Hi, we need a small folding camera quadcopter for beginners, to sell through our web shop and the big marketplaces. I'm planning on 100,000 a year. It should retail at about 45 dollars, so I want the craft with its battery to cost us no more than 15. It carries nothing but its own camera, which the pilot must be able to aim anywhere from level to straight down. It should notice obstacles ahead, behind and on both sides, and have lights that show which way it's facing.

Folded, with nothing taken off, it has to fit our tray of 140 × 95 × 65 mm, and weigh 140 g at most with the battery in. We're promising 9 minutes of flight from a 3.7 V single-cell pack, hovering on 19 W. The pack should come out without tools and charge from any USB-C lead within 90 minutes.

Returns are what kill the margin on these. It'll be thrown about by couriers, so it must survive a 1 m drop in its carton, stay folded in there and not switch itself on. Beginners fly into walls, so a knock on an arm shouldn't break it, and a customer must be able to change a broken blade with one small screwdriver. We'd like to sell rotor guards as an extra later, so leave somewhere to fix them. How it's made and who makes it is up to you.

## Design

**1. What the tray and nine minutes ask for**

At the 140 g limit the craft weighs 1.37 N, so each rotor lifts 0.34 N in hover. Nine minutes at 19 W takes 2.85 Wh. An 850 mAh cell at 3.7 V holds 3.15 Wh, so 91% of it must be usable. There is little energy to spare, and the rotors have to be as large as the folded craft allows.

**2. Large, slow rotors on gears**

- *Small rotors straight on the motor shafts* need no gears. With 60 mm rotors, the ideal power to hold up 140 g is 9.8 W.
- *132 mm rotors* need 4.4 W (the power is inversely proportional to the diameter).

If motor, gear and blade together return a quarter of the electrical power, that is about 39 W against 18 W. Only the large rotor comes near the target.

Brushless motors would run cooler, but each needs a three-phase controller. A brushed coreless motor needs one transistor and a diode, and the 15-dollar aim decides for it. The motor is 8 × 16 mm and turns at 55,000 rpm unloaded. A 10-tooth nylon pinion drives a 53-tooth acetal gear, 5.3:1.

- **Torque needed:** at an expected 124 g, each rotor's ideal power is 0.92 W, so about 1.85 W at the shaft with half lost in the blades. At an estimated 5,400 rpm (565 rad/s) that is 3.3 mN·m.
- **Torque available:** 4.5 mN·m rated and 6.2 peak. The top speed is 6,670 rpm, so thrust reaches (6,670/5,400)² = 1.5 times the weight.
- **Bearings:** peak tooth force is 6.2/7.95 = 0.8 N. With the gear's overhang, the upper bronze bush carries about 1.1 N on 1.5 × 2 mm, or 0.4 MPa.

Motor and both bushes sit in one moulding, the arm cover, so no joint between pieces can shift the 9.45 mm gear centres.

**3. Arms folded in two storeys**

The pods are 19.8 mm wide. Two side by side on each flank of a 39.6 mm body make 119 mm, and the tray allows 95. Laid end to end, arms of 81 and 87 mm are longer than the tray.

So the front arms fold back above the rear arms, which fold forward. The rear hubs end 28.1 mm above the floor and the front arms' rims start at 30.4. This has two consequences:

- The front covers carry legs about 30 mm long, while the cup under each rear motor is already a foot.
- Folded, the legs stand in the rear arms' way, so the front arms must open first.

Swings of 109° in front and 103° behind put the rotors on each side 137.5 mm apart, which leaves about 5.5 mm between the tip circles.

**4. Hinges that hold, and let go in a crash**

Each arm turns on a 6 mm pin below and a hollow 6.4 mm trunnion above. On a front arm, full thrust of 0.46 N at 81 mm gives 37 N·mm. Over the 7.6 mm between pin and trunnion, that is 5 N on each.

A moulded tongue, 14 mm long, drops into a groove at each end of the swing. It lifts 1 mm on the way out, and its root strain stays under 1.5 × 2.2 × 1/14² = 1.7%. The open groove is steep (58°) and keeps the tongue bent by 0.3 mm, which presses the arm on its stop. The folded groove is gentle (28°) and only just touches, so the plastic doesn't creep in the warehouse.

An open arm should fold at about 1.5 N on the pod, or 130 mN·m (an estimate). The rotor's reaction is at most 6.2 mN·m. So a knock from ahead folds a front arm back, and one from behind folds a rear arm forward. Either fold brings the front arm's leg into the rear rotor's circle, which the knock tests must cover. Knocks the other way land on the stops, 8 mm from the pivot, with over ten times the force; the stops' strength has still to be worked out.

**5. Blades that fold and come off with one screw**

Two polypropylene blades hang loosely on pins between two hub halves, and spinning throws them out. One screw from above clamps the hub to the gear's neck. Undo it and both blades lift off.

**6. Camera tilt**

A 1.7 g servo lies inside the camera housing, and its horn is held in the right cheek. Even if all 9 g of camera, servo and mount sat at the face, 12.8 mm from the axis, they would need 1.1 mN·m. The servo gives 8 rated and 15 peak. The cables leave through a slot round the housing's back, so they only bend.

**7. Battery**

The cell, charger and protection share a closed case with a USB-C socket, so customers never handle a soft pouch. The cell has 1.95 mm to swell. The case slides in from the tail and two side latches hold it. Pinching them moves the grips 2 mm before ribs stop them, and the barbs about 1.3 mm; these hook by less than 1 mm. Two bronze springs meet brass plates in the front.

**8. Body, lights and sensing**

Three shells part at two levels: a top shell, a lower shell whose deck has the board above it and the pack below, and a belly cover that carries the pack and the rear arms' pins. Two headlights and a red tail lamp show direction. Four infrared emitters look ahead, back and to each side, and one receiver sits under a dome on the roof. The power button lies flush with the roof, 7 mm below the front hubs, so a flat lid can't press it. Each pod has two 1.6 mm sockets for guards.

**Making, at 100,000 a year**

- *Shells, nose, lamp cups, button, arms, covers, hubs, camera and pack parts:* injection-moulded ABS, with most walls about 0.9 to 1.1 mm, and draft. The lower shell and the arm covers need slides.
- *Blades:* moulded polypropylene, which bends in a knock.
- *Lenses and sensor plate:* moulded polycarbonate.
- *Pinion:* moulded nylon. *Rotor gear:* acetal moulded over its shaft. The shaft is headed stainless wire, knurled and grooved.
- *Contacts:* stamped phosphor bronze and brass, nickel plated.
- *Board:* four-layer FR4. *Barometer foam:* die-cut.
- *Bought:* motors, thermistors, bushes, clips, servo and horn, cameras, video board, cell, charger, LEDs, receiver, switch, plugs, foot pads, and screws in two sizes.

**Cables**

The leads of motors and thermistors run through the hollow trunnions and along the arms to marked pads on the board. The five plugs have 3, 4, 5, 6 and 7 poles, so none fits another's socket.

**Assembly**

1. Glue a thermistor to each motor. Press bushes and motor into each cover, add gear and clip, then snap and screw the arm over it. Build the rear rotors.
2. Screw contacts and camera bracket to the lower shell. Offer up the camera and close the cheeks.
3. Fit the rear arms from below and close the belly, with video board and flow camera in it.
4. Set the front arms on their pins and screw on the nose.
5. Solder the leads of motors, thermistors, contacts and flank emitters to the board while it is outside, screw it down, fit the tail lamp and flank emitters, and plug in the rest.
6. Close the top shell with four screws from below, build the front rotors and slide in the pack.

For service, draw out the pack, open the front arms, whose folded blades reach just over the top shell's edges, and undo the same four screws. The receiver's lead is long enough to lay the top shell beside the body.

**Check against the brief**

- Tray 140 × 95 × 65 mm: met, 127 × 86 × 56.
- 140 g: to be tested. I budgeted 108 g, but the pieces add up to about 124.
- 19 W hover and 9 minutes at 3.7 V: to be tested. 3.15 Wh/19 W is 9.9 minutes to an empty cell. If less than 91% proves usable, the pack needs a larger one.
- Camera from level to straight down: met, 0 to 90°.
- Pack out without tools: met.
- Charge from any USB-C lead in 90 minutes: to be tested. 850 mAh at 0.9 A is 57 minutes plus the final taper. For C-to-C leads, the charger's order must ask for 5.1 kΩ resistors on its CC pins.
- Obstacles on four sides: to be tested, with one receiver for all four. It faces up; if echoes from the sides are too weak, each side needs its own.
- Lights: met, two in front and a red one behind.
- Blade change with one screwdriver: met, one screw.
- Knocks, 1 m carton drop, staying folded and switched off: to be tested. Should the folded grooves let go, the tray must get pads beside the pods.
- Places for guards: met.
- 15 dollars: not costed; quotes must come before tooling. Brushed motors and moulded hinges and latches serve it.

Weak spots still open: thrust falls to about 1.3 times the weight at 3.7 V (an estimate), and lower as the cell empties. Climb in the ninth minute must be measured, and weight cut or the motors changed if it's too weak. Nothing stabilises the picture, and the buyer has yet to say whether that will do.

The motors run hot and want a rest between packs, but a beginner with a second pack won't wait, and folds the arms by their pods. So each motor has a thermistor glued to its can, in the split of its socket, and the controller refuses to start while any of the four reads over 45 °C, a little more than the air on a hot day. Before release, the pods must prove safe to touch after packs flown back to back.

design.py (build123d, millimetres) builds the pieces and their assembly, and ends with product, the parts list, where each made piece names the folder of its shop programs. Its other words: bodies: what moves as one, the first standing still; joins: how the copies of a body hold; joints: a tree, each at 0 in the pose drawn; stops: copies that meet at the end of a range; couples: gears, screws, belts and cables; followers: pushed along until they touch; cables: drawn only; order: each copy with the way it comes from, and how far; show: about six seconds of the product at work; bends: pressed aside as the other moves; limbs: a latch, tab or flap that bends as part of its piece; yearly: how many are made in a year; spec: the ratings, loads, sizes and flows of such a product; drives: what moves each axis; tools: tool points with their payload; balances: it walks, flies, swims or balances. Part 1 of 3:

FILE: design.py
"""Folding camera quadcopter, drawn folded. The nose points to -y, the craft's right side to -x."""

import functools
import math

from build123d import *


THIN_WALL, WALL, STOUT_WALL = 0.92, 1.0, 1.1
DRAFT, DEEP_DRAFT = math.tan(math.radians(0.6)), math.tan(math.radians(1))
SHUT_DRAFT = math.tan(math.radians(3.2))  # of notches and windows, beside which the halves of a mould shut on each other
CORNER_R = 0.5  # in the corners between walls
SIDES = (1, -1)
STANDING = (Align.CENTER, Align.CENTER, Align.MIN)

# Body: three shells, one above the other
BELLY_Z, BELLY_SPLIT, DECK_Z, TOP_SPLIT = 4.5, 15.0, 27.3, 41.3
DECK_TOP, BELLY_FLOOR = DECK_Z + WALL, BELLY_Z + WALL
CHIN_Z, CHIN_SLOPE = 10.5, (21.0, 27.5)  # the belly is shallow ahead of the rear hinges
FRONT_Y, TAIL_Y, BAY_END = -39.2, 55.0, 56.0
WAIST, KEEL = 19.8, 17.2  # half widths above and below the deck
ROOF_Y, ROOF_Z, ROOF_R = -36.0, 52.3, 616.0  # crest and radius of the roof's arc
CREASE, FACET = 11.5, 0.46  # half width of the flat roof, and the fall of the facets beside it
TAIL_FACET = ((50.5, 46.2), (55.0, 43.0))
TAIL_PLAN = [(WAIST, 42, 8), (16, 52.3, 4), (11, TAIL_Y, 4)]
TOP_PLAN = [(28.8, -49), (27.4, -27, 10), (25.8, -21, 10), (WAIST, -9, 20), *TAIL_PLAN]
TUB_PLAN = [(WAIST, FRONT_Y, 1.5), *TAIL_PLAN]
BAY_FRONT = [(KEEL, FRONT_Y, 2), (KEEL, -34.2, 1.5), (14.85, -31.85, 1), (14.85, -14.6, 1), (KEEL, -12.25, 1.5)]  # recessed under the front detents
BAY_PLAN = [*BAY_FRONT, (KEEL, 32, 3), (27.8, 39, 4), (27.8, 49.5, 4), (22.5, BAY_END, 3)]
DECK_PLAN = [(WAIST, FRONT_Y, 1.5), (WAIST, 33.7, 3), *BAY_PLAN[-3:]]
BELLY_PLAN = [*BAY_FRONT, (KEEL, BAY_END, 1.5)]
SEAM = [(11, -41.4, 4), (21, -47, 5)]  # between nose cap and top shell
GAP = 0.12  # at seams that show
VENTS = [(13.2, 16.4, 24.5, 28.7), (13.0, 16.0, 29.7, 35.0)]
TOP_SCREWS = [(13.3, -35.5), (10, 45)]
BELLY_SCREWS = [(9.6, -31.3), (18.1, 52.4)]
LIP_RIBS = (6, 20, 38)
RAIL_X, GUIDE_Y, GUIDE_H, GUIDE_PLAY = 12.4, (-2, 26), 2.8, 0.15  # the battery's rails in the belly and its guides under the deck
# for contacts, cables and air
DECK_WINDOWS = [(-8, 8, -12.6, -9.3), (-7.2, 7.2, -32.5, -21.6), (-13.5, 13.5, -7, 11.5), (-13.5, 13.5, 14.5, 33), (-6, 6, 36, 50), (9.2, 12.8, -27, -14.6), (-12.8, -9.2, -27, -14.6), (15.6, 17.8, 39.2, 42.6), (-17.8, -15.6, 39.2, 42.6)]
BOSS, COLUMN, WELL = 3.6, 6.0, 4.1
PILOT, CLEAR = 1.35, 1.9  # for the 1.7 screws
SMALL_BOSS, SMALL_PILOT, SMALL_CLEAR, SMALL_WELL = 3.2, 1.1, 1.6, 3.2  # for the 1.4 screws
PILOT_GRIP = 4.0  # no screw goes deeper into its boss
BUTTON_Y, BUTTON_SIZE, BUTTON_TRAVEL, BUTTON_FLOAT = 26.7, (8.4, 5.0), 0.25, 0.4
PLUNGER_D, BUTTON_SOCKET, BUTTON_SLIT = 3.5, 2.2, 5.0
PLATE_Y, PLATE_SIZE, PLATE_Z, PLATE_T, DOME_R = -17.1, (15.2, 8.3), 52.1, 1.1, 2.7
HOOK_X, HOOK_DROP = 5.9, 6.0
FLANK_EYE_Y = -4.7
SLEEVE_D, SLEEVE_L = 3.4, 4.6  # of the infrared emitters, from the flange
TAIL_LENS = (14.0, 7.0)
TAIL_LEDS = ((-0.6, 0.6, -SLEEVE_L), (4.2, -0.8, -6.4))  # emitter and red lamp, from the middle of the lens's face

# Nose
LAMP_X, LAMP_Y, LAMP_Z, LAMP_R, RING_R, RING_H, LENS_R = 20.0, -62.0, 46.7, 7.0, 6.05, 1.8, 5.2
BARREL_ROOT = [8.55, 8.5, 8.6, 8.7, 8.7, 8.6, 8.3, 7.9, 7.8, 8.2, 9.6, 11.2, 11.4, 10.3, 8.8, 7.9, 7.5, 7.4, 7.4, 7.4, 7.6, 8.3, 9.5, 8.95]  # radius at every 15 degrees, from the outer side over the top
BROW = [(-38, 52.3), (-41.4, 52.25), (-52.1, 51.6, 2.2), (-52.5, 46.1, 1), (-47, 43.9, 4), (-43, 40.0, 2), (-38, 39.9)]
EYE_Y, EYE_Z = -52.5, 48.3
NOSE_SCREW, NOSE_LUG, NOSE_LIP = (5.2, 47.8), 1.2, 20.7
CUP_GATE, LENS_GATE = 3.7, 3.25  # from the lamp's axis to the gates on the backs of cup and lens

# Arms. Each is drawn about its pivot: X along the folded arm, Y away from the body, Z = 0 under the beam.
PIVOT_X = 22.5
ARMS = {
    "front": dict(y=-29.5, z=30.4, way=1, length=81.4, offset=9.4, pod=19.6, swing=109, trunnion=3.0, hub=4, blades=(6, -0.5)),
    "rear": dict(y=45.0, z=4.1, way=-1, length=87.4, offset=7.8, pod=17.6, swing=103, trunnion=5.0, hub=10, blades=(0, -3)),
}
ROOT_ANGLE, ELBOW_R, BEAM_Y, BEAM_HALF, ARM_WALL = 38, 8.0, 8.3, 4.8, 0.95
ROOT_Z, ROOT_TOP, BEAM_EDGE, BEAM_TOP, BEVEL = 3.4, 10.6, 11.2, 13.4, 2.3
STEP = (21.5, 28.0)  # the beam deepens between these
BARREL_R, PIN_D, PIN_H, TRUNNION_D, WIRE_BORE, HINGE_PLAY, HINGE_LIFT = 5.0, 6.0, 2.6, 6.4, 3.8, 0.12, 0.2
DETENT_R, DETENT_DEPTH, PRELOAD, DETENT_RAMPS = 0.6, 1.0, 0.3, (28, 58)  # ramps: out of the folded groove, and out of the open one
TONGUE_L, TONGUE_TIP, TONGUE_ROOT = 14.0, (-5.2, -6.5), (-4.9, -7.1)  # its two faces at each end
NOSE_AT, STOP_REACH = BARREL_R - DETENT_DEPTH + DETENT_R, 8.0  # from the pivot to the middle of the detent's nose and to the stops' ends
SHELF_PLAN = [(-10, -3.6, 0.5), (11, -3.6, 0.5), (8.5, 4.0, 4), (-10, 4.4, 4.5)]
SHELF_CELL, SHELF_Z = [(2, -2.2, 0.4), (6, -2.2, 0.6), (8.8, -0.6, 1), (7.2, 3.0, 2.2), (2, 3.0, 0.4)], 0.4
POD_R, POD_HEEL, POD_EDGE, LEDGE_Z, POD_FRONT, TAB_ANGLE, LUG_ANGLE = 9.9, 6.4, 2.0, 7.2, -15, 48, 39
BAND_R, BAND_SHIFT = 9.8, 1.1
CATCH_HALF, CATCH_R, CATCH_Z, CATCH_WINDOW = 2.3, 10.35, (3.6, 6.1), (-4.95, -0.3)  # the barb at the pod's front, and the sides of the window that it snaps into
GUARD_PEG, GUARD_Z = (10.3, 7.3), (1.6, 7.0, 13.2)  # behind and beside the rotor shaft; its socket's ends and its rib's top
LEG_TOP, LEG_FOOT = (6.15, 0.8, 3.2, 4.5), (6.4, 1.0, 2.3, 3.0)  # middle from the rotor shaft, and half axes
TUBE_RIBS = (52, -45)  # brace the bearing tube, and the leg against the wall of the pod
ARM_VENTS, ARM_VENT = (31, 40, 49), (7.0, 3.6)  # let air in for the motor
PAD_D, PAD_H = 4.5, 0.5

# Rotor drive. Heights are measured from the top of the pod.
MODULE, PINION_TEETH, GEAR_TEETH, SHIFT, BACKLASH = 0.3, 10, 53, 0.4, 0.09
CENTRES = MODULE * (PINION_TEETH + GEAR_TEETH) / 2
MOTOR_D, MOTOR_L, MOTOR_SHAFT, MOTOR_FACE = 8.0, 16.0, 1.0, -3.7
PINION_Z, PINION_W, GEAR_Z, GEAR_W, GEAR_HUB = -3.2, 1.8, -3.25, 1.6, -4.4
NECK_D, SPIGOT_D, SPIGOT_FLATS, NECK_PLAY = 4.8, 4.2, 3.2, 0.35  # the gear's neck rises through the pod's roof and carries the hub
SHAFT_D, SHAFT_Z, SHAFT_L, SHAFT_HEAD = 1.5, -15.6, 15.0, (2.2, 0.6)
PINION_BORE = MOTOR_SHAFT - 0.05
BUSH_D, BUSH_L, BUSH_FLANGE, TUBE_D = 3.0, 2.0, (3.8, 0.35), 4.9
UPPER_BUSH_Z, LOWER_BUSH_Z = GEAR_HUB - 0.1, -14.4
CLIP_GROOVE, CLIP_D, CLIP_T, CLIP_Z, CLIP_WAY = 1.2, 3.0, 0.3, LOWER_BUSH_Z - 0.35, 116  # DIN 6799 1.2; it goes on between the tube's ribs
SOCKET_H, CRUSH = 12.0, 0.1  # each crush rib in the button's stem stands so far into the switch's plunger
MOTOR_RIBS = [(45, 0.01), (135, 0.08)]  # pairs of ribs in a motor's socket: angle from the gear, and how far they stand into the can
THERMISTOR_SIZE, THERMISTOR_Z = (1.2, 1.4, 2.5), 8.5  # it stands out from the can in the split of the socket; its middle's height is measured as the arm's

# Rotors
HUB_Z, HUB_SIZE, HUB_LOWER, HUB_GAP, HUB_UPPER, HUB_BOSS = 0.9, (20.4, 7.8), 1.5, 2.0, 2.0, 4.8
BLADE_PIN_X, BLADE_PIN_D, BLADE_ROOT_R, BLADE_ROOT_T, BLADE_PAD = 6.1, 3.4, 3.4, 1.85, (8.0, 2.6)
PEG_D, PEG_L, HUB_LUG, HUB_SINK = 1.3, 1.8, 1.5, 0.5
GATE_RELIEF = 1.7  # width of the groove under the hub's boss, which clears the vestige on the end of the gear's neck either way round
HUB_SEAT = THIN_WALL - HUB_SINK  # the screw's head bears so far above the blades
# along the blade, leading and trailing edge across it, their heights, camber, thickness
BLADE_ROWS = [
    (1, 3.0, -3.0, 0.0, 0.0, 0.0, 1.6),
    (4, 3.9, -3.7, 0.0, 0.0, 0.0, 1.6),
    (8, 6.0, -5.6, 0.2, -1.3, 0.2, 1.35),
    (13, 6.9, -6.4, 0.4, -2.65, 0.55, 1.15),
    (19, 6.6, -6.2, 0.2, -3.55, 0.7, 1.05),
    (34, 5.3, -5.2, -0.9, -4.2, 0.6, 0.95),
    (61, 3.0, -3.6, -2.9, -4.6, 0.25, 0.8),
]
BLADE_TIP = [(-5, -9), (53, -9), (57.6, -2.8, 5), (60.0, 2.2, 1.4), (52, 9), (-5, 9)]
BLADE_STOPS = (-107.6, 105.3)  # from radial, where a blade's neck meets the hub's upper half

# Camera. Its pieces are drawn about the tilt axis: X across, Y up, Z forward.
TILT_Y, TILT_Z = -51.2, 19.8
CAMERA_R, CAMERA_HALF, CAMERA_NOSE = 10.5, 13.0, 12.8
CAMERA_ROWS = [(0, 13.0, -10.5, 10.5, 3.2), (10.4, 11.9, -9.3, 7.9, 2.6), (CAMERA_NOSE, 11.3, -8.7, 6.8, 2.2)]  # forward, half width, bottom, top, corner
FACE_PLAN = [(-10.5, -7.9, 1.5), (10.5, -7.9, 3.4), (10.5, 6.0, 1.5), (-10.5, 6.0, 2.6)]
WINDOW_PLAN = [(-3.6, -6.0, 0.8), (9.3, -6.0, 2.2), (9.3, 4.3, 0.8), (-3.6, 4.3, 1.4)]
FACE_T, LENS_AT = 0.9, (4.2, -1.0)
FACE_GATE = (-9.1, 0)  # on the back of the face; a hole in its seat takes the vestige
CAMERA_SCREWS = [(8.4, 5.4), (-6, -6.2)]
CHEEK_X, CHEEK_R, CHEEK_BACK, CHEEK_SCREW, CHEEK_SEAT = (13.4, 17.0, 19.3), 9.8, -6.6, (16.3, 5.6), 2.4
AXLE_D, AXLE_END, OUTPUT_D, OUTPUT_END, SPLINE_TEETH = 5.0, 15.0, 3.6, -15.1, 15
HORN_X, HORN_T, HORN_L, HORN_TIP = (-15.9, -13.4), 1.1, 7.6, 1.3
RIBBON_W, RIBBON_Y, CABLE_SLOT_Y = 6.0, 0.9, 2.4  # the camera's flat cable leaves through a slot in its back
SERVO_X, SERVO_Z, SERVO_T = (-10.6, 0.4), (-3.1, 10.4), 6.2
BRACKET_Z, BRACKET_TOP, BRACKET_SCREW = TILT_Y - FRONT_Y + 0.32, 15.0, (7.0, 11.7)
BRACKET_WINDOW = 12.0  # half the width of the window in which the camera's back turns

# Battery pack and flight board
PACK_HALF, PACK_Y, PACK_Z, PACK_SPLIT, PACK_WALL, LID_WALL = 14.3, (-9.0, 62.0), (15.15, 27.1), 22.6, 0.95, 1.05
PACK_FLOOR, PACK_TAIL, PACK_KEY, PACK_EDGE = PACK_Z[0] + PACK_WALL, 8.3, 1.0, 1.0
LATCH_ROOT, LATCH_T, BARB, LATCH_CATCH, GRIP_RIBS = 41.4, 1.6, 1.1, BAY_END - WALL - 0.12, (57.6, 59.4, 61.2)
LATCH_TRAVEL = 2.0  # from a latch's grip to its stop
PACK_PLAN = [(PACK_HALF, PACK_Y[0], 2.5), (PACK_HALF, LATCH_ROOT, 1.2), (PACK_TAIL, LATCH_ROOT, 0.6), (PACK_TAIL, PACK_Y[1], 1.2)]
CHARGER_SIZE, CHARGER_Z, CHARGER_T, USB_PROUD = (12.0, 16.0), 19.1, 0.8, 1.1
CELL_SIZE, CELL_Y = (25, 45, 8), 16.5
CONTACT_X, CONTACT_T, CONTACT_W, CONTACT_SCREW_Y = 5.0, 0.3, 3.6, -16.0
CONTACT_FOOT, CONTACT_R = 8.0, 0.9
CONTACT_BENDS = [(90, 2.0), (-28, 5.8), (55, 1.2)]  # each bend and the straight after it: down through the deck, toward the pack, and back at the crown
TERMINAL_SIZE, TERMINAL_Y = (6.6, 9.5), PACK_Y[0] + LID_WALL + CONTACT_T + 0.1
TERMINAL_WINDOW, TERMINAL_WINDOW_Z = 5.0, (PACK_FLOOR + 1.2, 24.6)
BOARD_SIZE, BOARD_R, BOARD_Y, BOARD_Z, BOARD_T = (30.0, 54.0), 2.0, 12.5, 32.0, 0.8
BOARD_TOP = BOARD_Z + BOARD_T
BOARD_SCREWS = [(12.2, -11.7), (12.2, 36.7)]
SWITCH_H, SWITCH_BODY = 7.0, 3.5
FOAM_SIZE, FOAM_WINDOW, FOAM_R, FOAM_T = 5.6, (3.0, 2.6), 0.8, 1.5
VIDEO_Y, VIDEO_Z, FLOW_Y = -14.0, 11.9, 39.0
# place and poles; no two plugs have the same number of poles, so no lead fits another's socket
PLUGS = {"video": (-3.65, -5.75, 5), "servo": (4.55, -5.75, 3), "nose": (-4.05, 0.35, 6), "receiver": (5.05, 0.35, 4), "tail": (1.5, 36.45, 7)}
BAROMETER, AERIAL_PAD, BATTERY_PADS = (-8.5, 23.0), (-13.3, 7.4), [(6.0, -12.0), (-6.0, -12.0)]
MOTOR_PADS = {f"{kind} {name}": [(side * x, y) for x in (13.2, 10.9, 9.3)] for kind, y in (("front", -7.8), ("rear", 32.8)) for name, side in (("right", -1), ("left", 1))}
FLANK_PADS = {side: [(side * 13.3, y) for y in (0.4, 2.4)] for side in SIDES}


def both(points):
    return [(s * x, *rest) for x, *rest in points for s in SIDES]


def symmetric(half):
    """A closed plan from its half on the +x side, listed from front to back."""
    return [*half, *[(-x, *rest) for x, *rest in reversed(half)]]


def outline(points, z=0.0, inset=0.0):
    """A closed wire through corners (x, y, radius), listed anticlockwise and moved inward by inset."""
    spots, corners = [Vector(p[0], p[1], z) for p in points], []
    for k, spot in enumerate(spots):
        a, b = (spot - spots[k - 1]).normalized(), (spots[(k + 1) % len(spots)] - spot).normalized()
        turn = math.atan2(a.cross(b).Z, a.dot(b))
        inward = Vector(-a.Y - b.Y, a.X + b.X).normalized()
        spot += inward * (inset / math.cos(turn / 2))
        if len(points[k]) > 2:
            r = max(points[k][2] - math.copysign(1, turn) * inset, CORNER_R + 0.1 if inset > 0.8 else 0.25)
            reach, bulge = r * math.tan(abs(turn) / 2), math.copysign(r / math.cos(turn / 2) - r, turn)
            corners.append((spot - a * reach, spot + inward * bulge, spot + b * reach))
        else:
            corners.append((spot,))
    edges = []
    for corner, following in zip(corners, corners[1:] + corners[:1]):
        edges += [Edge.make_three_point_arc(*corner)] if len(corner) == 3 else []
        edges.append(Edge.make_line(corner[-1], following[0]))
    return Wire(edges)


def prism(points, z0, z1, inset=0.0, draft=DRAFT):
    """A plan that has its size at z1 and widens toward its root at z0."""
    return Solid.make_loft([outline(points, z0, inset - abs(z1 - z0) * draft), outline(points, z1, inset)], ruled=True)


def oblong(x0, x1, y0, y1, r=0.0):
    (x0, x1), (y0, y1) = sorted((x0, x1)), sorted((y0, y1))
    return [(x, y, r) if r else (x, y) for x, y in ((x0, y0), (x1, y0), (x1, y1), (x0, y1))]


def block(x0, x1, y0, y1, z0, z1, r=0.0, draft=DRAFT):
    """A rib, pad or pocket: its size at z1, drafted toward its root or mouth at z0."""
    return prism(oblong(x0, x1, y0, y1, r), z0, z1, draft=draft)


def box(x0, x1, y0, y1, z0, z1):
    return Solid.make_box(abs(x1 - x0), abs(y1 - y0), abs(z1 - z0), Plane((min(x0, x1), min(y0, y1), min(z0, z1))))


def post(x, y, z0, z1, d, draft=DRAFT):
    """A boss or hole: d across at z1, drafted toward its root or mouth at z0."""
    base = Plane((x, y, z0), z_dir=(0, 0, z1 - z0))
    height = abs(z1 - z0)
    return Solid.make_cone(d / 2 + height * draft, d / 2, height, base) if draft else Solid.make_cylinder(d / 2, height, base)


def deep_pilot(x, y, mouth, floor, d):
    """A screw's hole that goes on to core out its boss: d across where the screw ends, and drafted from there both ways."""
    return post(x, y, mouth - math.copysign(1, floor - mouth), floor, d - 2 * DRAFT * (abs(floor - mouth) - PILOT_GRIP))


def lead_in(x, y, z, d, way, size=0.3):
    """The chamfer at the mouth of a bore that runs from z in the direction way."""
    return Solid.make_cone(d / 2 + size + 0.1, d / 2 - 0.1, size + 0.2, Plane((x, y, z - way * 0.1), z_dir=(0, 0, way)))


def across(points, x0, x1, inset=0.0):
    """A side profile (y, z), drawn out along x."""
    return Solid.extrude(Face(Plane.YZ.offset(x0) * outline(points, 0, inset)), (x1 - x0, 0, 0))


def turned(shape, angle):
    return shape.rotate(Axis.Z, angle)


def flipped(shape, hand, about=Plane.XZ):
    return shape if hand > 0 else shape.mirror(about)


def edges_at(shape, z):
    return [edge for edge in shape.edges() if all(abs((edge @ t).Z - z) < 0.001 for t in (0, 0.5, 1))]


def edges_between(faces, others):
    borders = {edge for face in others for edge in face.edges()}
    return [edge for face in faces for edge in face.edges() if edge in borders]


def rounded(solid, z, r=CORNER_R):
    """A case, or the room inside one, with its edges at the height z rounded."""
    return solid.fillet(r, edges_at(solid, z))


def pair(*shapes):
    return [flipped(shape, side, Plane.YZ) for shape in shapes for side in SIDES]


def fused(first, *rest):
    return first.fuse(*rest).solid()


FORWARD = Location(Plane.XZ)  # turns a piece's Z to the craft's nose, and its Y up
ON_TILT = Pos(0, TILT_Y, TILT_Z) * FORWARD
BUTTON_SLOPE = Rot(-math.degrees((BUTTON_Y - ROOF_Y) / ROOF_R), 0, 0)


# ---------------------------------------------------------------- arm hinges

def at_pivot(kind, side):
    arm = ARMS[kind]
    return Pos(side * PIVOT_X, arm["y"], arm["z"]) * Rot(0, 0, 90 * arm["way"])


def hand_of(kind, side):
    return -side * ARMS[kind]["way"]


def on_hinges(kind, *shapes):
    return [flipped(shape, hand_of(kind, side)).moved(at_pivot(kind, side)) for shape in shapes for side in SIDES]


def hinge_seat(kind):
    """The ribbed shelf under an arm's root, with its pivot pin and the two wedges that stop the arm."""
    top, swing = ROOT_Z - HINGE_LIFT, ARMS[kind]["swing"]
    with BuildPart() as seat:
        add(prism(SHELF_PLAN, SHELF_Z, top))
        add([prism([(s * x, y, r) for x, y, r in SHELF_CELL[::s]], top + 1, SHELF_Z + WALL) for s in SIDES], mode=Mode.SUBTRACT)
        add([block(-8.8, 8.8, -0.1, 0.8, SHELF_Z + 0.5, top - 0.3), post(0, 0, SHELF_Z + 0.5, top, PIN_D + 1)])
        add(post(0, 0, top + PIN_H, top, PIN_D, -DRAFT))
        chamfer(seat.edges().group_by(Axis.Z)[-1], 0.3)
        for angle, side in ((ROOT_ANGLE, -1), (ROOT_ANGLE + swing, 1)):
            face = side * (BEAM_HALF + 0.09)
            inner, outer, back = (Vector(reach, face + side * off).rotate(Axis.Z, angle) for reach, off in ((2.6, 0), (STOP_REACH, 0), (STOP_REACH, 0.7)))
            wedge = [(inner.X, inner.Y), (outer.X, outer.Y), (back.X, back.Y), (-side * 9.5, -3.3), (-side * 5.2, -3.3)]
            add(prism(wedge[::side], SHELF_Z + 0.3, ROOT_TOP + 0.3))
        add(post(0, 0, SHELF_Z - 1, top + PIN_H - 1.3, PIN_D - 2 * STOUT_WALL), mode=Mode.SUBTRACT)
    return seat.part.solid()


def hinge_tongue():
    """The tapered spring tongue. It just touches the folded groove, so that it doesn't creep in store; the open groove holds it PRELOAD further back."""
    (tip, tip_back), (root, root_back), nose = TONGUE_TIP, TONGUE_ROOT, DETENT_R - NOSE_AT
    with BuildPart() as tongue:
        add(prism([(-1.4, tip_back), (TONGUE_L + 0.5, root_back), (TONGUE_L + 0.5, root), (-1.4, tip)], ROOT_Z, ROOT_TOP - 0.4))
        add(block(-DETENT_R, DETENT_R, tip_back + 0.15, nose, ROOT_TOP - 0.4, ROOT_Z, DETENT_R - 0.02, -DRAFT))
    return tongue.part.solid()


def tongue_root(z0, y0, y1):
    return block(TONGUE_L + 0.2, TONGUE_L + 1.6, y0, y1, z0, ROOT_TOP - 0.2)


def detent_groove(side, ramp, preload=0.0):
    """The nose bears on the flank at that side, and so keeps the arm against its stop; it clears the floor and the other flank."""
    flank = lambda angle, r: [((r - depth * math.cos(math.radians(angle))) / math.sin(math.radians(angle)), depth - NOSE_AT - preload) for depth in (-0.6, DETENT_R + 0.03 + preload / 4)]
    bearing, free = flank(ramp, DETENT_R + 0.01), flank(60, DETENT_R + 0.12)
    return prism([(side * x, y) for x, y in (*bearing, *[(-x, y) for x, y in free[::-1]])][::side], ROOT_TOP + 0.2, ROOT_Z - 0.1)


def hinge_socket(height):
    """The tube that takes an arm's trunnion from above, and its bore with the slot for the wires. Bore and trunnion have the same draft."""
    z = ROOT_TOP + 0.3
    tube = post(0, 0, z + height, z, TRUNNION_D + 2.4)
    bore = fused(post(0, 0, z + height + 1, ROOT_TOP, TRUNNION_D + HINGE_PLAY, -DRAFT), lead_in(0, 0, z, TRUNNION_D + HINGE_PLAY, 1), block(-1.2, 1.2, -5, 0, z - 1, z + height + 1))
    return tube.cut(bore).solid()


# ---------------------------------------------------------------- body

def roof_z(y):
    return ROOF_Z - (y - ROOF_Y) ** 2 / (2 * ROOF_R)


def barrel_points(inset=0.0, blend=1.0, grow=0.0):
    """Points round a lamp barrel: its root's section at blend 1, the lamp's circle at 0."""
    radii = [LAMP_R + (r - LAMP_R) * blend ** (1 + max(r - 8.7, 0) / 2.5) + grow - inset for r in BARREL_ROOT]
    return [Vector(LAMP_X + r * math.cos(math.radians(15 * k)), LAMP_Z + r * math.sin(math.radians(15 * k))) for k, r in enumerate(radii)]


@functools.cache
def top_form(inset=0.0):
    """The top shell's outer form, or the room inside it."""
    crest, crease = ROOF_Z - inset, CREASE - 0.22 * inset
    profile = outline(symmetric([(36, 25), (36, crest - FACET * (36 - crease)), (crease, crest)]))
    hinge = Axis((0, ROOF_Y, ROOF_Z - ROOF_R), (-1, 0, 0))
    roof = Solid.revolve(Face(Plane.XZ.offset(-ROOF_Y) * profile).rotate(hinge, -2), 12, hinge)
    crown = [Vector(30.2 - inset, 45.5), *barrel_points(inset)[2:10], Vector(10, 51.6 - inset)]
    section = Wire([Edge.make_spline(crown), *Wire.make_polygon([crown[-1], (10, 30), (30.2 - inset, 30), crown[0]], close=False).edges()])
    ramp = across([(-52, 30), (-19.5, 30), (-44.6, 56), (-52, 56)], 0, 35, inset)
    collar = (Solid.extrude(Face(Plane.XZ.offset(50) * section), (0, 25, 0)) & ramp).solid()
    (y0, z0), (y1, z1) = TAIL_FACET
    tail = across([(-70, 20), (2 * y1 - y0, 20), (2 * y1 - y0, 2 * z1 - z0), (y0 - 5 * (y1 - y0), z0 - 5 * (z1 - z0)), (-70, 62)], -40, 40, inset)
    plan = prism(symmetric(TOP_PLAN), 58, TOP_SPLIT - 2 * bool(inset), inset, -DEEP_DRAFT)
    return ((fused(roof, *pair(collar)) & tail).solid() & plan).solid()


def ahead_of_seam(inset, z0, half=32):
    return prism([(-half, -80), (half, -80), *symmetric([(half, SEAM[-1][1]), *SEAM[::-1]])], z0, 95, inset, 0)


@functools.cache
def make_top_shell():
    plate_w, plate_l = (size / 2 for size in PLATE_SIZE)
    button_w, button_l = (size / 2 + 0.15 for size in BUTTON_SIZE)
    with BuildPart() as shell:
        add(top_form())
        room = top_form(THIN_WALL)
        sides = [face for face in room.faces() if abs(face.normal_at().Z) < 0.1]
        roof = [face for face in room.faces() if face.normal_at().Z > 0.5]
        add(room.fillet(CORNER_R, [edge for edge in edges_between(sides, roof) if FRONT_Y < edge.center().Y < TAIL_Y - 2.5]), mode=Mode.SUBTRACT)
        inside = [*on_hinges("front", hinge_socket(9)), *[post(x, y, 53, TOP_SPLIT, BOSS) for x, y in both(TOP_SCREWS)]]
        inside += pair(*[block(WAIST - 3, WAIST - 0.6, y - 0.5, y + 0.5, 52, TOP_SPLIT - 1.5) - box(WAIST - 1.2, 25, y - 1, y + 1, 35, TOP_SPLIT + 0.2) for y in LIP_RIBS])  # these reach inside the lower shell
        inside += [block(-plate_w - 0.9, plate_w + 0.9, PLATE_Y - plate_l - 0.9, PLATE_Y + plate_l + 0.9, 53, PLATE_Z - PLATE_T - WALL)]
        inside += pair(block(HOOK_X, HOOK_X + 1.2, PLATE_Y - 2.8, PLATE_Y + 2.8, 53, PLATE_Z - HOOK_DROP + 1.25))
        add([feature & top_form(WALL / 2) for feature in inside])
        add(ahead_of_seam(-GAP, 35), mode=Mode.SUBTRACT)
        add([post(x, y, TOP_SPLIT - 1, TOP_SPLIT + 4.6, PILOT) for x, y in both(TOP_SCREWS)], mode=Mode.SUBTRACT)
        add(block(-plate_w - 0.1, plate_w + 0.1, PLATE_Y - plate_l - 0.1, PLATE_Y + plate_l + 0.1, 54, PLATE_Z - PLATE_T, 0.5), mode=Mode.SUBTRACT)
        add(block(-HOOK_X - 0.05, HOOK_X + 0.05, PLATE_Y - 3.1, PLATE_Y + 3.1, 54, 44), mode=Mode.SUBTRACT)
        add(block(-button_w, button_w, BUTTON_Y - button_l, BUTTON_Y + button_l, 52, 47, 1.65), mode=Mode.SUBTRACT)
        mouth = oblong(-button_w, button_w, -button_l, button_l, 1.65)  # leads the button in from below
        add(Solid.make_loft([outline(mouth, -THIN_WALL - 0.1, -0.5), outline(mouth, 0.5 - THIN_WALL, 0.1)], ruled=True).moved(Pos(0, BUTTON_Y, roof_z(BUTTON_Y)) * BUTTON_SLOPE), mode=Mode.SUBTRACT)
        add(pair(*[block(*vent, 50, 43, 0.8) for vent in VENTS]), mode=Mode.SUBTRACT)
        add(flank_eyes(), mode=Mode.SUBTRACT)
    return shell.part


def flank_eyes():
    return pair(Solid.make_cylinder(SLEEVE_D / 2 + 0.04, 8, Plane((14, FLANK_EYE_Y, TOP_SPLIT), z_dir=(1, 0, 0))))


def front_screws():
    """(x, z) of the screws that run lengthwise through the front wall: the nose's, then the camera bracket's."""
    return both([NOSE_SCREW]), both([(BRACKET_SCREW[0], TILT_Z + BRACKET_SCREW[1])])


def front_holes():
    nose, bracket = front_screws()
    holes = [post(x, z, -FRONT_Y + 12, -FRONT_Y - 2, CLEAR) for x, z in nose] + [post(x, z, -FRONT_Y + 12, -FRONT_Y - 4.6, PILOT) for x, z in bracket]
    return [hole.moved(FORWARD) for hole in holes]


def tongue_window(z0, z1, grow=0.0):
    """The opening under a detent's tongue, through which its underside is moulded. Its free sides lean; the others lie against shelf and root."""
    plan = lambda lean, draft: oblong(-1.55 - lean, TONGUE_L + 0.3 + draft, TONGUE_ROOT[1] - 0.1 - lean, SHELF_PLAN[0][1] + 0.02 + draft)
    return Solid.make_loft([outline(plan((ROOT_Z - z) * SHUT_DRAFT, (ROOT_Z - z) * DRAFT), z, -grow) for z in (z0, z1)], ruled=True)


def screw_wells(places, mouth, top):
    """Wells that take a screw's head from below, and the holes through their seats."""
    return [hole for x, y in both(places) for hole in (post(x, y, mouth, top - WALL, WELL), post(x, y, top - 2, top + 1, CLEAR, 0))]


def nose_lug():
    """A channel on the front wall: the nose's screw bears on its back, and its two flanges taper toward the top."""
    (x, z), foot = NOSE_SCREW, DECK_TOP - WALL / 2
    top, back = z + 2.3, FRONT_Y + NOSE_LUG
    flanges = across([(FRONT_Y - 1, foot), (FRONT_Y + 4.4, foot), (FRONT_Y + 4.2, TOP_SPLIT), (back + 0.3, top), (FRONT_Y - 1, top)], -12, 12)
    channel = rounded(block(x - 2.3, x + 2.3, back - DRAFT, back + 8, DECK_TOP, top + 1, CORNER_R + 0.35, -DRAFT), DECK_TOP)
    return ((block(x - 3.2, x + 3.2, FRONT_Y + 0.13, FRONT_Y + 6, foot - 1, top) & flanges) - channel).solid()


@functools.cache
def make_lower_shell():
    lens_w, lens_h = TAIL_LENS[0] / 2, TAIL_LENS[1]
    nose, bracket = front_screws()
    deck, guide = DECK_Z + WALL / 2, PACK_HALF + GUIDE_PLAY
    with BuildPart() as shell:
        # tub and battery bay stand on a plate, which is then trimmed to the deck's outline
        add([prism(symmetric(TUB_PLAN), DECK_TOP - 0.2, TOP_SPLIT), prism(symmetric(BAY_PLAN), DECK_Z + 0.2, BELLY_SPLIT), box(-70, 70, -70, 70, DECK_Z, DECK_TOP)])
        fillet([edge for z in (DECK_Z, DECK_TOP) for edge in edges_at(shell, z) if edge.length < 100], CORNER_R)
        add(prism(symmetric(DECK_PLAN), BELLY_SPLIT - 1, TOP_SPLIT + 1, -0.2, 0), mode=Mode.INTERSECT)
        rooms = [rounded(prism(symmetric(plan), mouth, z, WALL + 0.08), z) for plan, mouth, z in ((TUB_PLAN, TOP_SPLIT + 1, DECK_TOP), (BAY_PLAN, BELLY_SPLIT - 1, DECK_Z))]
        rooms += [block(-guide, guide, 50, 60, BELLY_SPLIT - 1, DECK_Z)]  # the battery's way in
        rooms += [block(-9, 9, FRONT_Y - 1, FRONT_Y + 1.6, BELLY_SPLIT - 1, deck - 1.5)]  # lets air and the camera's cables in
        rooms += [block(-lens_w - 0.1, lens_w + 0.1, 52, 58, TOP_SPLIT + 1, TOP_SPLIT - lens_h)]  # the tail lens's notch
        rooms += on_hinges("front", block(-4.9, 5.1, -5, 0, 12, ROOT_Z - 0.6))
        add(rooms, mode=Mode.SUBTRACT)
        # front hinges: shelf, and the tongue on its root; rear hinges: the sockets in the posts
        features = on_hinges("front", hinge_seat("front"), hinge_tongue(), tongue_root(-2.5, -7.6, -3))
        features += on_hinges("front", block(-8, 10.8, -3.3, -2.4, SHELF_Z + 0.3, -3))
        features += on_hinges("rear", hinge_socket(deck - BELLY_SPLIT))
        # screw columns, board posts, and the bosses of belly, contacts, nose and camera bracket
        features += [post(x, y, deck, TOP_SPLIT, COLUMN) for x, y in both(TOP_SCREWS)]
        features += [post(x, y, deck, BOARD_Z, BOSS) for x, y in both(BOARD_SCREWS)]
        features += [post(x, y, deck, BELLY_SPLIT, BOSS) for x, y in both(BELLY_SCREWS)]
        x, y = BELLY_SCREWS[1]
        features += pair(block(x - 1.2, x + 1.2, y, BAY_END - 0.5, deck, BELLY_SPLIT + 0.2))  # webs tie the rear bosses to the wall
        features += pair(post(CONTACT_X, CONTACT_SCREW_Y, deck, DECK_Z - 4.2, SMALL_BOSS))
        features += pair(nose_lug())
        features += pair(*[block(CONTACT_X + side * (CONTACT_W / 2 + 0.1), CONTACT_X + side * (CONTACT_W / 2 + 1.1), CONTACT_SCREW_Y - 2.5, CONTACT_SCREW_Y + 2.5, deck, DECK_TOP + 0.7) for side in SIDES])  # keep the contacts from turning
        features += [block(x - 1.7, x + 1.7, FRONT_Y - 0.26, FRONT_Y + 5.6, deck - 0.3, z + 1.7) for x, z in bracket]
        # guides and end stops of the battery, seats of the flank emitters, ribs behind the tail lens
        front, rear = GUIDE_Y
        ramp = [(guide, front), (KEEL - 0.5, front), (KEEL - 0.5, front + 8), (guide, front + 2)]
        rail = [(guide, rear), (KEEL - 0.5, rear), (KEEL - 0.5, 33.5), (guide + 1.05, 34.5), (guide + 1.05, BAY_END - 0.5), (guide, BAY_END - 0.5)]
        features += pair(*[prism(plan, deck, DECK_Z - GUIDE_H, 0.05) for plan in (ramp, rail)])
        features += pair(block(11.5, KEEL - 0.5, PACK_Y[0] - 1.15, PACK_Y[0] - 0.15, deck, BELLY_SPLIT))
        features += pair(block(16.6, WAIST - 0.5, FLANK_EYE_Y - 0.5, FLANK_EYE_Y + 0.5, deck, TOP_SPLIT - 1))
        features += pair(block(lens_w + 0.2, lens_w + 2.4, TAIL_Y - 3.3, TAIL_Y - 2.3, deck, TOP_SPLIT - 2.5), block(lens_w + 1.9, lens_w + 2.9, TAIL_Y - 3.4, TAIL_Y - 0.5, deck, TOP_SPLIT - 2.3))
        add(features)
        holes = [*screw_wells(TOP_SCREWS, DECK_Z - 0.2, TOP_SPLIT), *front_holes(), *flank_eyes(), *on_hinges("front", tongue_window(-3.8, ROOT_Z))]
        holes += [post(x, y, BOARD_Z + 1, DECK_Z + 0.9, SMALL_PILOT) for x, y in both(BOARD_SCREWS)]
        holes += [deep_pilot(x, y, BELLY_SPLIT, BELLY_SPLIT + 8, PILOT) for x, y in both(BELLY_SCREWS)]
        holes += pair(post(CONTACT_X, CONTACT_SCREW_Y, DECK_TOP + 1, DECK_TOP - 4.3, SMALL_PILOT))
        holes += [block(*window, DECK_Z - 0.2, DECK_TOP + 0.2, 1, 0) for window in DECK_WINDOWS]
        add(holes, mode=Mode.SUBTRACT)
    return shell.part


def above_belly(inset=0.0):
    """All that lies above the belly's underside, which steps down to the rear hinges."""
    return across([(-70, CHIN_Z), (CHIN_SLOPE[0], CHIN_Z), (CHIN_SLOPE[1], BELLY_Z), (90, BELLY_Z), (90, 50), (-70, 50)], -60, 60, inset)


def belly_z(y):
    return CHIN_Z if y < CHIN_SLOPE[0] else BELLY_Z


@functools.cache
def make_belly_cover():
    chin = CHIN_Z + WALL
    with BuildPart() as cover:
        add(prism(symmetric(BELLY_PLAN), BELLY_Z - 1, BELLY_SPLIT) & above_belly())
        underside = [face for face in cover.faces() if face.normal_at().Z < -0.5]
        chamfer([edge for face in underside for edge in face.edges() if edge.center().Y < -38 or edge.center().Y > 50 or abs(edge.center().X) > 1], 0.4)
        # the battery slides on two rails, well above the flow camera's cable; they also stiffen the tongues' roots
        rails = pair(block(RAIL_X, RAIL_X + WALL, PACK_Y[0] + 3, BAY_END + 1, BELLY_Z, BELLY_SPLIT + 2, 0.45))
        room = (prism(symmetric(BELLY_PLAN), BELLY_SPLIT + 1, BELLY_Z, WALL) & above_belly(WALL)).solid().cut(*rails).solid()
        floor = [face for face in room.faces() if face.normal_at().Z < -0.5]
        corners = edges_between(floor, [face for face in room.faces() if face not in floor])
        corners += [edge for edge in room.edges() if edge.center().Y > 50 and abs((edge % 0).Z) > 0.9 and abs(edge.center().X) < RAIL_X + 2]
        add(room.fillet(CORNER_R, corners), mode=Mode.SUBTRACT)
        add(on_hinges("rear", block(-5.2, TONGUE_L + 0.3, -7, -4, 12, SHELF_Z + WALL)), mode=Mode.SUBTRACT)
        add(on_hinges("rear", block(-10, TONGUE_L + 2, -6, -2.5, SHELF_Z, SHELF_Z + WALL)))
        features = on_hinges("rear", hinge_seat("rear"), hinge_tongue(), tongue_root(SHELF_Z + 0.5, RAIL_X + 0.5 - PIVOT_X, -4.6))
        features += [post(x, y, belly_z(y), BELLY_SPLIT, COLUMN) for x, y in both(BELLY_SCREWS)]
        features += [block(-3.5, 3.5, FLOW_Y + s * 3.35, FLOW_Y + s * 4.35, BELLY_FLOOR - 0.5, BELLY_FLOOR + 2) for s in SIDES]  # the flow camera's pocket
        features += [post(x, VIDEO_Y + y, chin - 0.5, VIDEO_Z, 2.2) for x, y in both([(9.7, -12), (9.7, 12)])]
        add(features)
        holes = [*screw_wells(BELLY_SCREWS, BELLY_Z - 1, BELLY_SPLIT), *on_hinges("rear", tongue_window(-1, ROOT_Z))]
        holes += [post(x, y, BELLY_Z - 1, belly_z(y) + 1.1, WELL + 0.1, 0) for x, y in both(TOP_SCREWS)]  # the driver's way to the top shell's screws
        holes += [post(0, FLOW_Y, BELLY_Z - 1, BELLY_FLOOR + 0.1, 4.8, 0)]
        holes += [block(x - 0.7, x + 0.7, VIDEO_Y - 10, VIDEO_Y + 10, CHIN_Z - 1, chin + 0.1, 0.6, 0) for x, in both([(1.5,), (4.5,), (7.5,)])]  # vents
        holes += [block(-10.5, 10.5, y, y + 1.4, CHIN_Z - 1, chin + 0.1, 0.6, 0) for y in range(3, 19, 3)]
        holes += [block(-0.9, 0.9, BAY_END - 2, BAY_END + 1, BELLY_SPLIT + 1, PACK_Z[0] - PACK_KEY - 0.3)]  # the way of the battery's key
        add(holes, mode=Mode.SUBTRACT)
    return cover.part


@functools.cache
def nose_form(inset=0.0):
    """The nose cap's outer form, or the room inside it; X across, Y up, Z forward."""
    front, root = -LAMP_Y, -SEAM[1][1]
    rows = [(front - k * (front - root) / 3, k / 3, 0) for k in range(4)] + [(root - 5, 1, 0.1), (root - 10, 1, 0.2)]
    rings = [Wire([Edge.make_spline([p + Vector(0, 0, z) for p in barrel_points(inset, blend, grow)], periodic=True, parameters=list(range(25)))]) for z, blend, grow in rows]
    barrel = (Solid.make_loft(rings) & box(0, 40, 30, 60, 30, front - 2.8 * inset + (not inset))).solid()
    brow = across([(y + 2 * (y > -39), *rest) for y, *rest in BROW], -16.5, 16.5, inset).moved(FORWARD.inverse())
    return fused(brow, *pair(barrel))


def nose_lip(z0, inset=0.0):
    """Under the top shell, the nose reaches back to the front wall."""
    front, back = SEAM[-1][1] - 2, FRONT_Y - GAP
    return prism(symmetric([(NOSE_LIP + (back - front) * SHUT_DRAFT, front), (NOSE_LIP, back)]), z0, TOP_SPLIT - 0.1 - inset, inset, 0)


@functools.cache
def make_nose_cap():
    back = -FRONT_Y - 0.1
    keep = fused(ahead_of_seam(GAP, 35), nose_lip(35)).moved(FORWARD.inverse())
    with BuildPart() as nose:
        add(nose_form())
        add(nose_form(WALL), mode=Mode.SUBTRACT)
        add(keep, mode=Mode.INTERSECT)
        add([post(x, z, -EYE_Y - 0.8, back, BOSS) & nose_form(WALL / 2) for x, z in both([NOSE_SCREW])])
        add([deep_pilot(x, z, back, back + 9, PILOT) for x, z in both([NOSE_SCREW])], mode=Mode.SUBTRACT)
        # seats of the lamp cups, and the socket of the front emitter
        add(pair(post(LAMP_X, LAMP_Z, -LAMP_Y + 1, -LAMP_Y - RING_H, 2 * RING_R + 0.06, 0), post(LAMP_X, LAMP_Z, -LAMP_Y, -LAMP_Y - 3.6, 10.2, 0)), mode=Mode.SUBTRACT)
        add(post(0, EYE_Z, -EYE_Y - 2.2, -EYE_Y + 0.1, SLEEVE_D + 1.8, 0))
        add(post(0, EYE_Z, -EYE_Y - 6, -EYE_Y + 1, SLEEVE_D + 0.06, 0), mode=Mode.SUBTRACT)
        add(post(0, EYE_Z, -EYE_Y - 9, -EYE_Y - 3.4, 4.3), mode=Mode.SUBTRACT)
    return nose.part


def make_lamp_cup():
    """The pale ring of a headlight, and the reflector that holds its LED; Z = 0 at the barrel's mouth."""
    with BuildPart() as cup:
        with BuildSketch(Plane.XZ):
            Polygon((2.54, -2.2), (2.54, -6.0), (3.5, -6.0), (4.9, -2.8), (4.95, -RING_H), (RING_R, -RING_H), (RING_R, 0), (LENS_R, 0), (LENS_R, -0.85), (4.05, -0.85), (4.0, -2.2), align=None)
        revolve(axis=Axis.Z)
        add(block(3, CUP_GATE + 0.6, -0.6, 0.6, -2.8, -6))  # a pad that keeps the gate clear of the LED's flange
    return cup.part


def make_lamp_lens():
    with BuildPart() as lens:
        with BuildSketch(Plane.XZ):
            Polygon((2.56, -1.3), (3.9, -1.3), (3.95, -0.85), (LENS_R - 0.04, -0.85), (LENS_R - 0.04, 0.2), (2.56, 0.45), align=None)
        revolve(axis=Axis.Z)
    return lens.part


def make_sensor_plate():
    """Z = 0 at its top. The hooks' barbs are moulded through the two slots."""
    w, l = (size / 2 for size in PLATE_SIZE)
    with BuildPart() as plate:
        add(block(-w, w, -l, l, -PLATE_T, 0, 0.4))
        with Locations((0, 0, 0.1)):
            Sphere(DOME_R, arc_size1=0, align=STANDING)
        add(post(0, 0, -0.5, 0.1, 2 * DOME_R, 0))
        with Locations((0, 0, 0.1)):
            Sphere(DOME_R - 1.05, mode=Mode.SUBTRACT)
        add(post(0, 0, -2, 0.1, 2 * (DOME_R - 1.05), 0), mode=Mode.SUBTRACT)
        add(pair(block(HOOK_X - 0.3, HOOK_X + 0.65, -2.3, 2.3, 1, -PLATE_T - 0.1, draft=0)), mode=Mode.SUBTRACT)
        catch = 1.2 - HOOK_DROP
        hook = [(-1.35, -0.5), (-1.15, -HOOK_DROP), (-0.1, -HOOK_DROP), (0.4, catch - 0.2), (0.4, catch), (-0.1, catch), (-0.3, -PLATE_T), (-0.3, -0.5)]
        add(pair(prism([(HOOK_X + x, z) for x, z in hook], -3, 3, draft=0).moved(FORWARD) & block(0, 9, -2, 2, 0, -7)))
    return plate.part


def make_power_button():
    """Z = 0 at its top. The stem is slit, so that its socket springs on the switch, and the flange floats under the roof."""
    w, l = (size / 2 for size in BUTTON_SIZE)
    seat, flange = BOARD_TOP + SWITCH_H - roof_z(BUTTON_Y), -THIN_WALL - BUTTON_FLOAT
    layer = lambda z0, z1: box(-9, 9, -9, 9, z0, z1).moved(BUTTON_SLOPE)
    with BuildPart() as button:
        add(block(-w, w, -l, l, -3, 2, 1.5) & layer(-1.8, 0))
        chamfer(button.faces().sort_by(Axis.Z)[-1].edges(), 0.25)
        add(block(-w - 0.9, w + 0.9, -l - 0.7, l + 0.7, -4, 2, 2) & layer(flange - WALL, flange))
        add(post(0, 0, -1.8, seat - BUTTON_SOCKET, PLUNGER_D + 2))
        add([post(0, 0, seat - 1, -1.3, PLUNGER_D - 0.6), post(0, 0, seat - 3, seat, PLUNGER_D + 0.1)], mode=Mode.SUBTRACT)
        add([turned(box(PLUNGER_D / 2 - CRUSH, PLUNGER_D / 2 + 0.3, -0.15, 0.15, seat - BUTTON_SOCKET + 0.1, seat + 0.1), angle) for angle in (45, 135, 225, 315)])  # crush ribs
        add([lead_in(0, 0, seat - BUTTON_SOCKET, PLUNGER_D - 0.3, 1, 0.45), block(-0.5, 0.5, -4, 4, seat - 3, seat + BUTTON_SLIT)], mode=Mode.SUBTRACT)
        sign = post(0, 0, 1, -0.15, 4.0, 0) - post(0, 0, 1, -1, 3.2, 0) - box(-0.7, 0.7, -3, 0, -1, 1)
        add([sign.moved(BUTTON_SLOPE), box(-0.25, 0.25, -2.1, 0.2, -0.15, 1).moved(BUTTON_SLOPE)], mode=Mode.SUBTRACT)
    return button.part


def make_tail_lens():
    """X across, Y up from its middle, Z = 0 on its outer face."""
    w, h = (size / 2 for size in TAIL_LENS)
    with BuildPart() as lens:
        add(block(-w, w, -h + 0.02, h - 0.05, -1.2, 0, draft=0))
        add(block(-w - 1.3, w + 1.3, -h + 0.02, h - 0.05, -2.2, -1.1, draft=0))
        add([post(x, y, -1.5, z + 1.2, d) for (x, y, z), d in zip(TAIL_LEDS, (5.6, 5.3))])
        emitter, lamp = TAIL_LEDS
        add([post(*emitter, 1, SLEEVE_D + 0.04), post(*lamp, -1.15, 3.06)], mode=Mode.SUBTRACT)  # the emitter looks out through a hole
    return lens.part

# ---------------------------------------------------------------- arms

def beam_section(x, y, heading, edge, top, inset):
    half = BEAM_HALF - inset
    low, high, ridge = half + (ROOT_Z + 1) * DRAFT, half - (edge - ROOT_Z) * DRAFT, half - BEVEL + 0.6 * inset
    points = [(-low, -1), (low, -1), (high, edge - 0.7 * inset), (ridge, top - inset), (-ridge, top - inset), (-high, edge - 0.7 * inset)]
    if inset == ARM_WALL:  # the channel's corners are rounded
        points[2:] = [(*point, CORNER_R + 0.1) for point in points[2:]]
    return outline(points).moved(Pos(x, y) * Rot(0, 0, heading) * Location(Plane.YZ))


def beam_y(kind, x):
    arm = ARMS[kind]
    return BEAM_Y + (arm["offset"] - BEAM_Y) * min(max((x - 17.5) / (arm["length"] - 28 - 17.5), 0), 1)


def teardrop(z, r, heel):
    lean = math.asin((r - heel) / CENTRES)
    c, s = math.cos(lean), math.sin(lean)
    a, b = Vector(-r * s, r * c, z), Vector(-CENTRES - heel * s, heel * c, z)
    a2, b2 = Vector(a.X, -a.Y, z), Vector(b.X, -b.Y, z)
    return Wire([Edge.make_three_point_arc(a2, (r, 0, z), a), Edge.make_line(a, b), Edge.make_three_point_arc(b, (-CENTRES - heel, 0, z), b2), Edge.make_line(b2, a2)])


def at_rotor(kind):
    return Pos(ARMS[kind]["length"], ARMS[kind]["offset"], 0)


@functools.cache
def arm_form(kind, inset=0.0):
    """An arm's outer form from its root to its pod, or the channel inside it."""
    arm, turn = ARMS[kind], math.radians(ROOT_ANGLE)
    end_x = BEAM_Y / math.tan(turn) + ELBOW_R * math.tan(turn / 2)
    rises = (0, 0, 0.1, 0.55, 1.2)
    headings = [ROOT_ANGLE * (1 - k / 4) for k in range(5)]
    elbow = [beam_section(end_x - ELBOW_R * math.sin(math.radians(h)), BEAM_Y - ELBOW_R * (1 - math.cos(math.radians(h))), h, ROOT_TOP - 0.7 + rise * 0.6, ROOT_TOP + rise, inset) for h, rise in zip(headings, rises)]
    root = Solid.make_loft([beam_section(math.cos(turn), math.sin(turn), ROOT_ANGLE, ROOT_TOP - 0.7, ROOT_TOP, inset), elbow[0]], ruled=True)
    rows = [(17.5, BEAM_EDGE, BEAM_TOP), (arm["length"] - 28, BEAM_EDGE, BEAM_TOP), (arm["length"] - 10, arm["pod"] - 4.6, arm["pod"] - 2.2)]
    beam = Solid.make_loft([elbow[-1], *[beam_section(x, beam_y(kind, x), 0, edge, top, inset) for x, edge, top in rows]], ruled=True)
    taper, top = 0.016, arm["pod"] - inset
    pod = Solid.make_loft([teardrop(z, POD_R - inset - taper * z, POD_HEEL - inset - taper * z) for z in (-1, top)], ruled=True)
    pod = pod.fillet(POD_EDGE - inset, pod.edges().group_by(Axis.Z)[-1])
    return fused(root, Solid.make_loft(elbow), beam, pod.moved(at_rotor(kind)))


def under_arm(lift=0.0, depth=40):
    """All that lies below an arm's stepped rim."""
    profile = [(-20, -depth), (120, -depth), (120, lift), (STEP[1] + lift / 4, lift), (STEP[0] + lift / 4, ROOT_Z + lift), (-20, ROOT_Z + lift)]
    return prism(profile, -40, 40, draft=0).moved(FORWARD)


def pod_band(kind):
    """The band round the front of a pod, which ends in a ledge."""
    return turned(post(BAND_SHIFT, 0, 0, LEDGE_Z, 2 * BAND_R, 0.02), POD_FRONT).moved(at_rotor(kind))


def inside_tab(kind, grow=0.0):
    return turned(post(BAND_SHIFT, 0, LEDGE_Z + 1, THIN_WALL, 2 * (BAND_R - WALL - 0.04 + grow), DEEP_DRAFT), POD_FRONT).moved(at_rotor(kind))


def tab_sector(kind, z0, z1, inset=0.0):
    """The part of the pod's wall that belongs to the cover."""
    reach = 14 * math.tan(math.radians(TAB_ANGLE))
    return turned(prism([(0, 0), (14, -reach), (14, reach)], z0, z1, inset + (z1 - LEDGE_Z) * SHUT_DRAFT, SHUT_DRAFT), POD_FRONT).moved(at_rotor(kind))


def pod_latch(kind):
    """The part of the pod's wall that reaches down inside the cover's tab."""
    return turned(block(7, 13, -CATCH_HALF, CATCH_HALF, LEDGE_Z + 1, CATCH_Z[0]), POD_FRONT).moved(at_rotor(kind))


def pod_barb(kind):
    low, high = CATCH_Z
    profile = Face(Wire.make_polygon([(r, 0, z) for r, z in ((9.4, low), (9.9, low), (CATCH_R, low + 1.4), (CATCH_R - 0.02, high), (9.4, high))]))
    return turned(Solid.revolve(profile, 24, Axis.Z), POD_FRONT - 12).moved(at_rotor(kind))


def tab_window(kind, grow=0.0, reach=13):
    """The barb snaps into it, under the strap at the top of the cover's tab."""
    (y0, y1), (low, high) = CATCH_WINDOW, CATCH_Z
    return block(y0 - grow, y1 + grow, low - 0.2 - grow, high + 0.03 + grow, reach, 8.2).moved(at_rotor(kind) * Location(Plane.YZ))


def cover_screws(kind):
    """(x, y, z of the cover's underside)."""
    x = ARMS[kind]["length"] - 22
    return [(17.5, BEAM_Y, ROOT_Z), (x, beam_y(kind, x), 0)]


def guard_pegs(kind):
    return [(ARMS[kind]["length"] - GUARD_PEG[0], ARMS[kind]["offset"] + side * GUARD_PEG[1], side) for side in SIDES]


@functools.cache
def arm_shell(kind):
    arm = ARMS[kind]
    x, y, top = arm["length"], arm["offset"], arm["pod"]
    with BuildPart() as shell:
        add(arm_form(kind))
        add(pod_band(kind) - tab_sector(kind, -1, LEDGE_Z + 1, 0.5))
        add([turned(block(8.9, 10.5, -1.4, 1.4, LEDGE_Z - 0.5, LEDGE_Z + 4.2, 0.5, 0.03), POD_FRONT + side * LUG_ANGLE).moved(at_rotor(kind)) for side in SIDES])
        for peg_x, peg_y, side in guard_pegs(kind):  # the rotor guard's sockets
            add([post(peg_x, peg_y, *GUARD_Z[:2], 3.5), post(peg_x, peg_y - side * 0.85, GUARD_Z[1] - 1, GUARD_Z[2], 1.9)])
        add(post(x, y, top - 0.5, top + 0.3, NECK_D + 2.8))
        add(arm_form(kind, ARM_WALL), mode=Mode.SUBTRACT)
        add(under_arm(), mode=Mode.SUBTRACT)
        add(tab_sector(kind, -1, LEDGE_Z) - pod_latch(kind), mode=Mode.SUBTRACT)
        add(pod_barb(kind))
        # root: barrel with two detent grooves, bore for the pin, hollow trunnion
        add(post(0, 0, ROOT_Z, ROOT_TOP, 2 * (BARREL_R - (ROOT_TOP - ROOT_Z) * DRAFT)))
        add([turned(block(2, STOP_REACH + 0.4, side * 2.2, side * 4.2, ROOT_TOP - 0.9, ROOT_Z), ROOT_ANGLE) for side in SIDES])  # the walls that meet the stops
        trunnion = post(0, 0, ROOT_TOP + arm["trunnion"], ROOT_TOP, TRUNNION_D, -DRAFT)
        add(trunnion.chamfer(0.3, None, trunnion.edges().group_by(Axis.Z)[-1]))
        add([detent_groove(-1, DETENT_RAMPS[0]), turned(detent_groove(1, DETENT_RAMPS[1], PRELOAD), -arm["swing"])], mode=Mode.SUBTRACT)
        add([post(0, 0, ROOT_TOP - WALL, ROOT_Z - HINGE_LIFT, PIN_D + HINGE_PLAY, -DRAFT), lead_in(0, 0, ROOT_Z, PIN_D + HINGE_PLAY, 1), post(0, 0, ROOT_Z, ROOT_TOP + 6, WIRE_BORE)], mode=Mode.SUBTRACT)
        add(turned(block(0, 6, -1.2, 1.2, ROOT_Z - 1, ROOT_TOP - WALL - 0.1), ROOT_ANGLE), mode=Mode.SUBTRACT)
        for sx, sy, sz in cover_screws(kind):
            add(post(sx, sy, top, sz + 2.3, SMALL_BOSS) & arm_form(kind, WALL / 2))
            add(deep_pilot(sx, sy, sz + 2.3, BEAM_TOP - 1.8, SMALL_PILOT), mode=Mode.SUBTRACT)
        add(block(x - CENTRES - 7, x - CENTRES - 2.3, y - 0.55, y + 0.55, top, top + MOTOR_FACE + 0.02) & arm_form(kind, WALL / 2))  # holds the motor down
        add([post(x, y, top - 2, top + 2, NECK_D + 2 * NECK_PLAY, 0), lead_in(x, y, top - ARM_WALL, NECK_D + 2 * NECK_PLAY, 1)], mode=Mode.SUBTRACT)
        add([post(px, py, GUARD_Z[0] - 0.1, GUARD_Z[1] - 1, 1.6) for px, py, _ in guard_pegs(kind)], mode=Mode.SUBTRACT)
    return shell.part


def leg_form(inset=0.0):
    arm = ARMS["front"]
    ends = [(LEG_TOP, 0.3 + 2 * inset), (LEG_FOOT, PAD_H - arm["z"] + inset)]
    rings = [Wire([Edge.make_ellipse(b - inset, a - inset, Plane((x, y, z), x_dir=(0, 1, 0), z_dir=(0, 0, 1)))]) for (x, y, a, b), z in ends]
    return Solid.make_loft(rings, ruled=True).moved(at_rotor("front"))


def motor_place(kind):
    """x and y of the motor, and the height of its tail."""
    arm = ARMS[kind]
    return arm["length"] - CENTRES, arm["offset"], arm["pod"] + MOTOR_FACE - MOTOR_L


def motor_bulge(kind, inset=0.0):
    """The cup under the motor's tail and its leads."""
    x, y, tail = motor_place(kind)
    return fused(post(x, y, 0.6, tail - 1.5 + inset, MOTOR_D + 1.9 - 2 * inset), block(x - 8 + inset, x, y - 2 + inset, y + 2 - inset, 0.6, tail - 1.5 + inset, 1.4))


def tube_ends(kind):
    """The heights of the bearing tube's lower and upper end, on which the bushes' flanges sit."""
    return ARMS[kind]["pod"] + LOWER_BUSH_Z + BUSH_FLANGE[1], ARMS[kind]["pod"] + UPPER_BUSH_Z - BUSH_FLANGE[1]


def under_tube(kind, grow=0.0):
    """The room for the lower bush and the clip. Open to below, it also lets the motor's air out."""
    return post(0, 0, -0.4, tube_ends(kind)[0] + grow, TUBE_D + 0.4 + 2 * grow, SHUT_DRAFT).moved(at_rotor(kind))
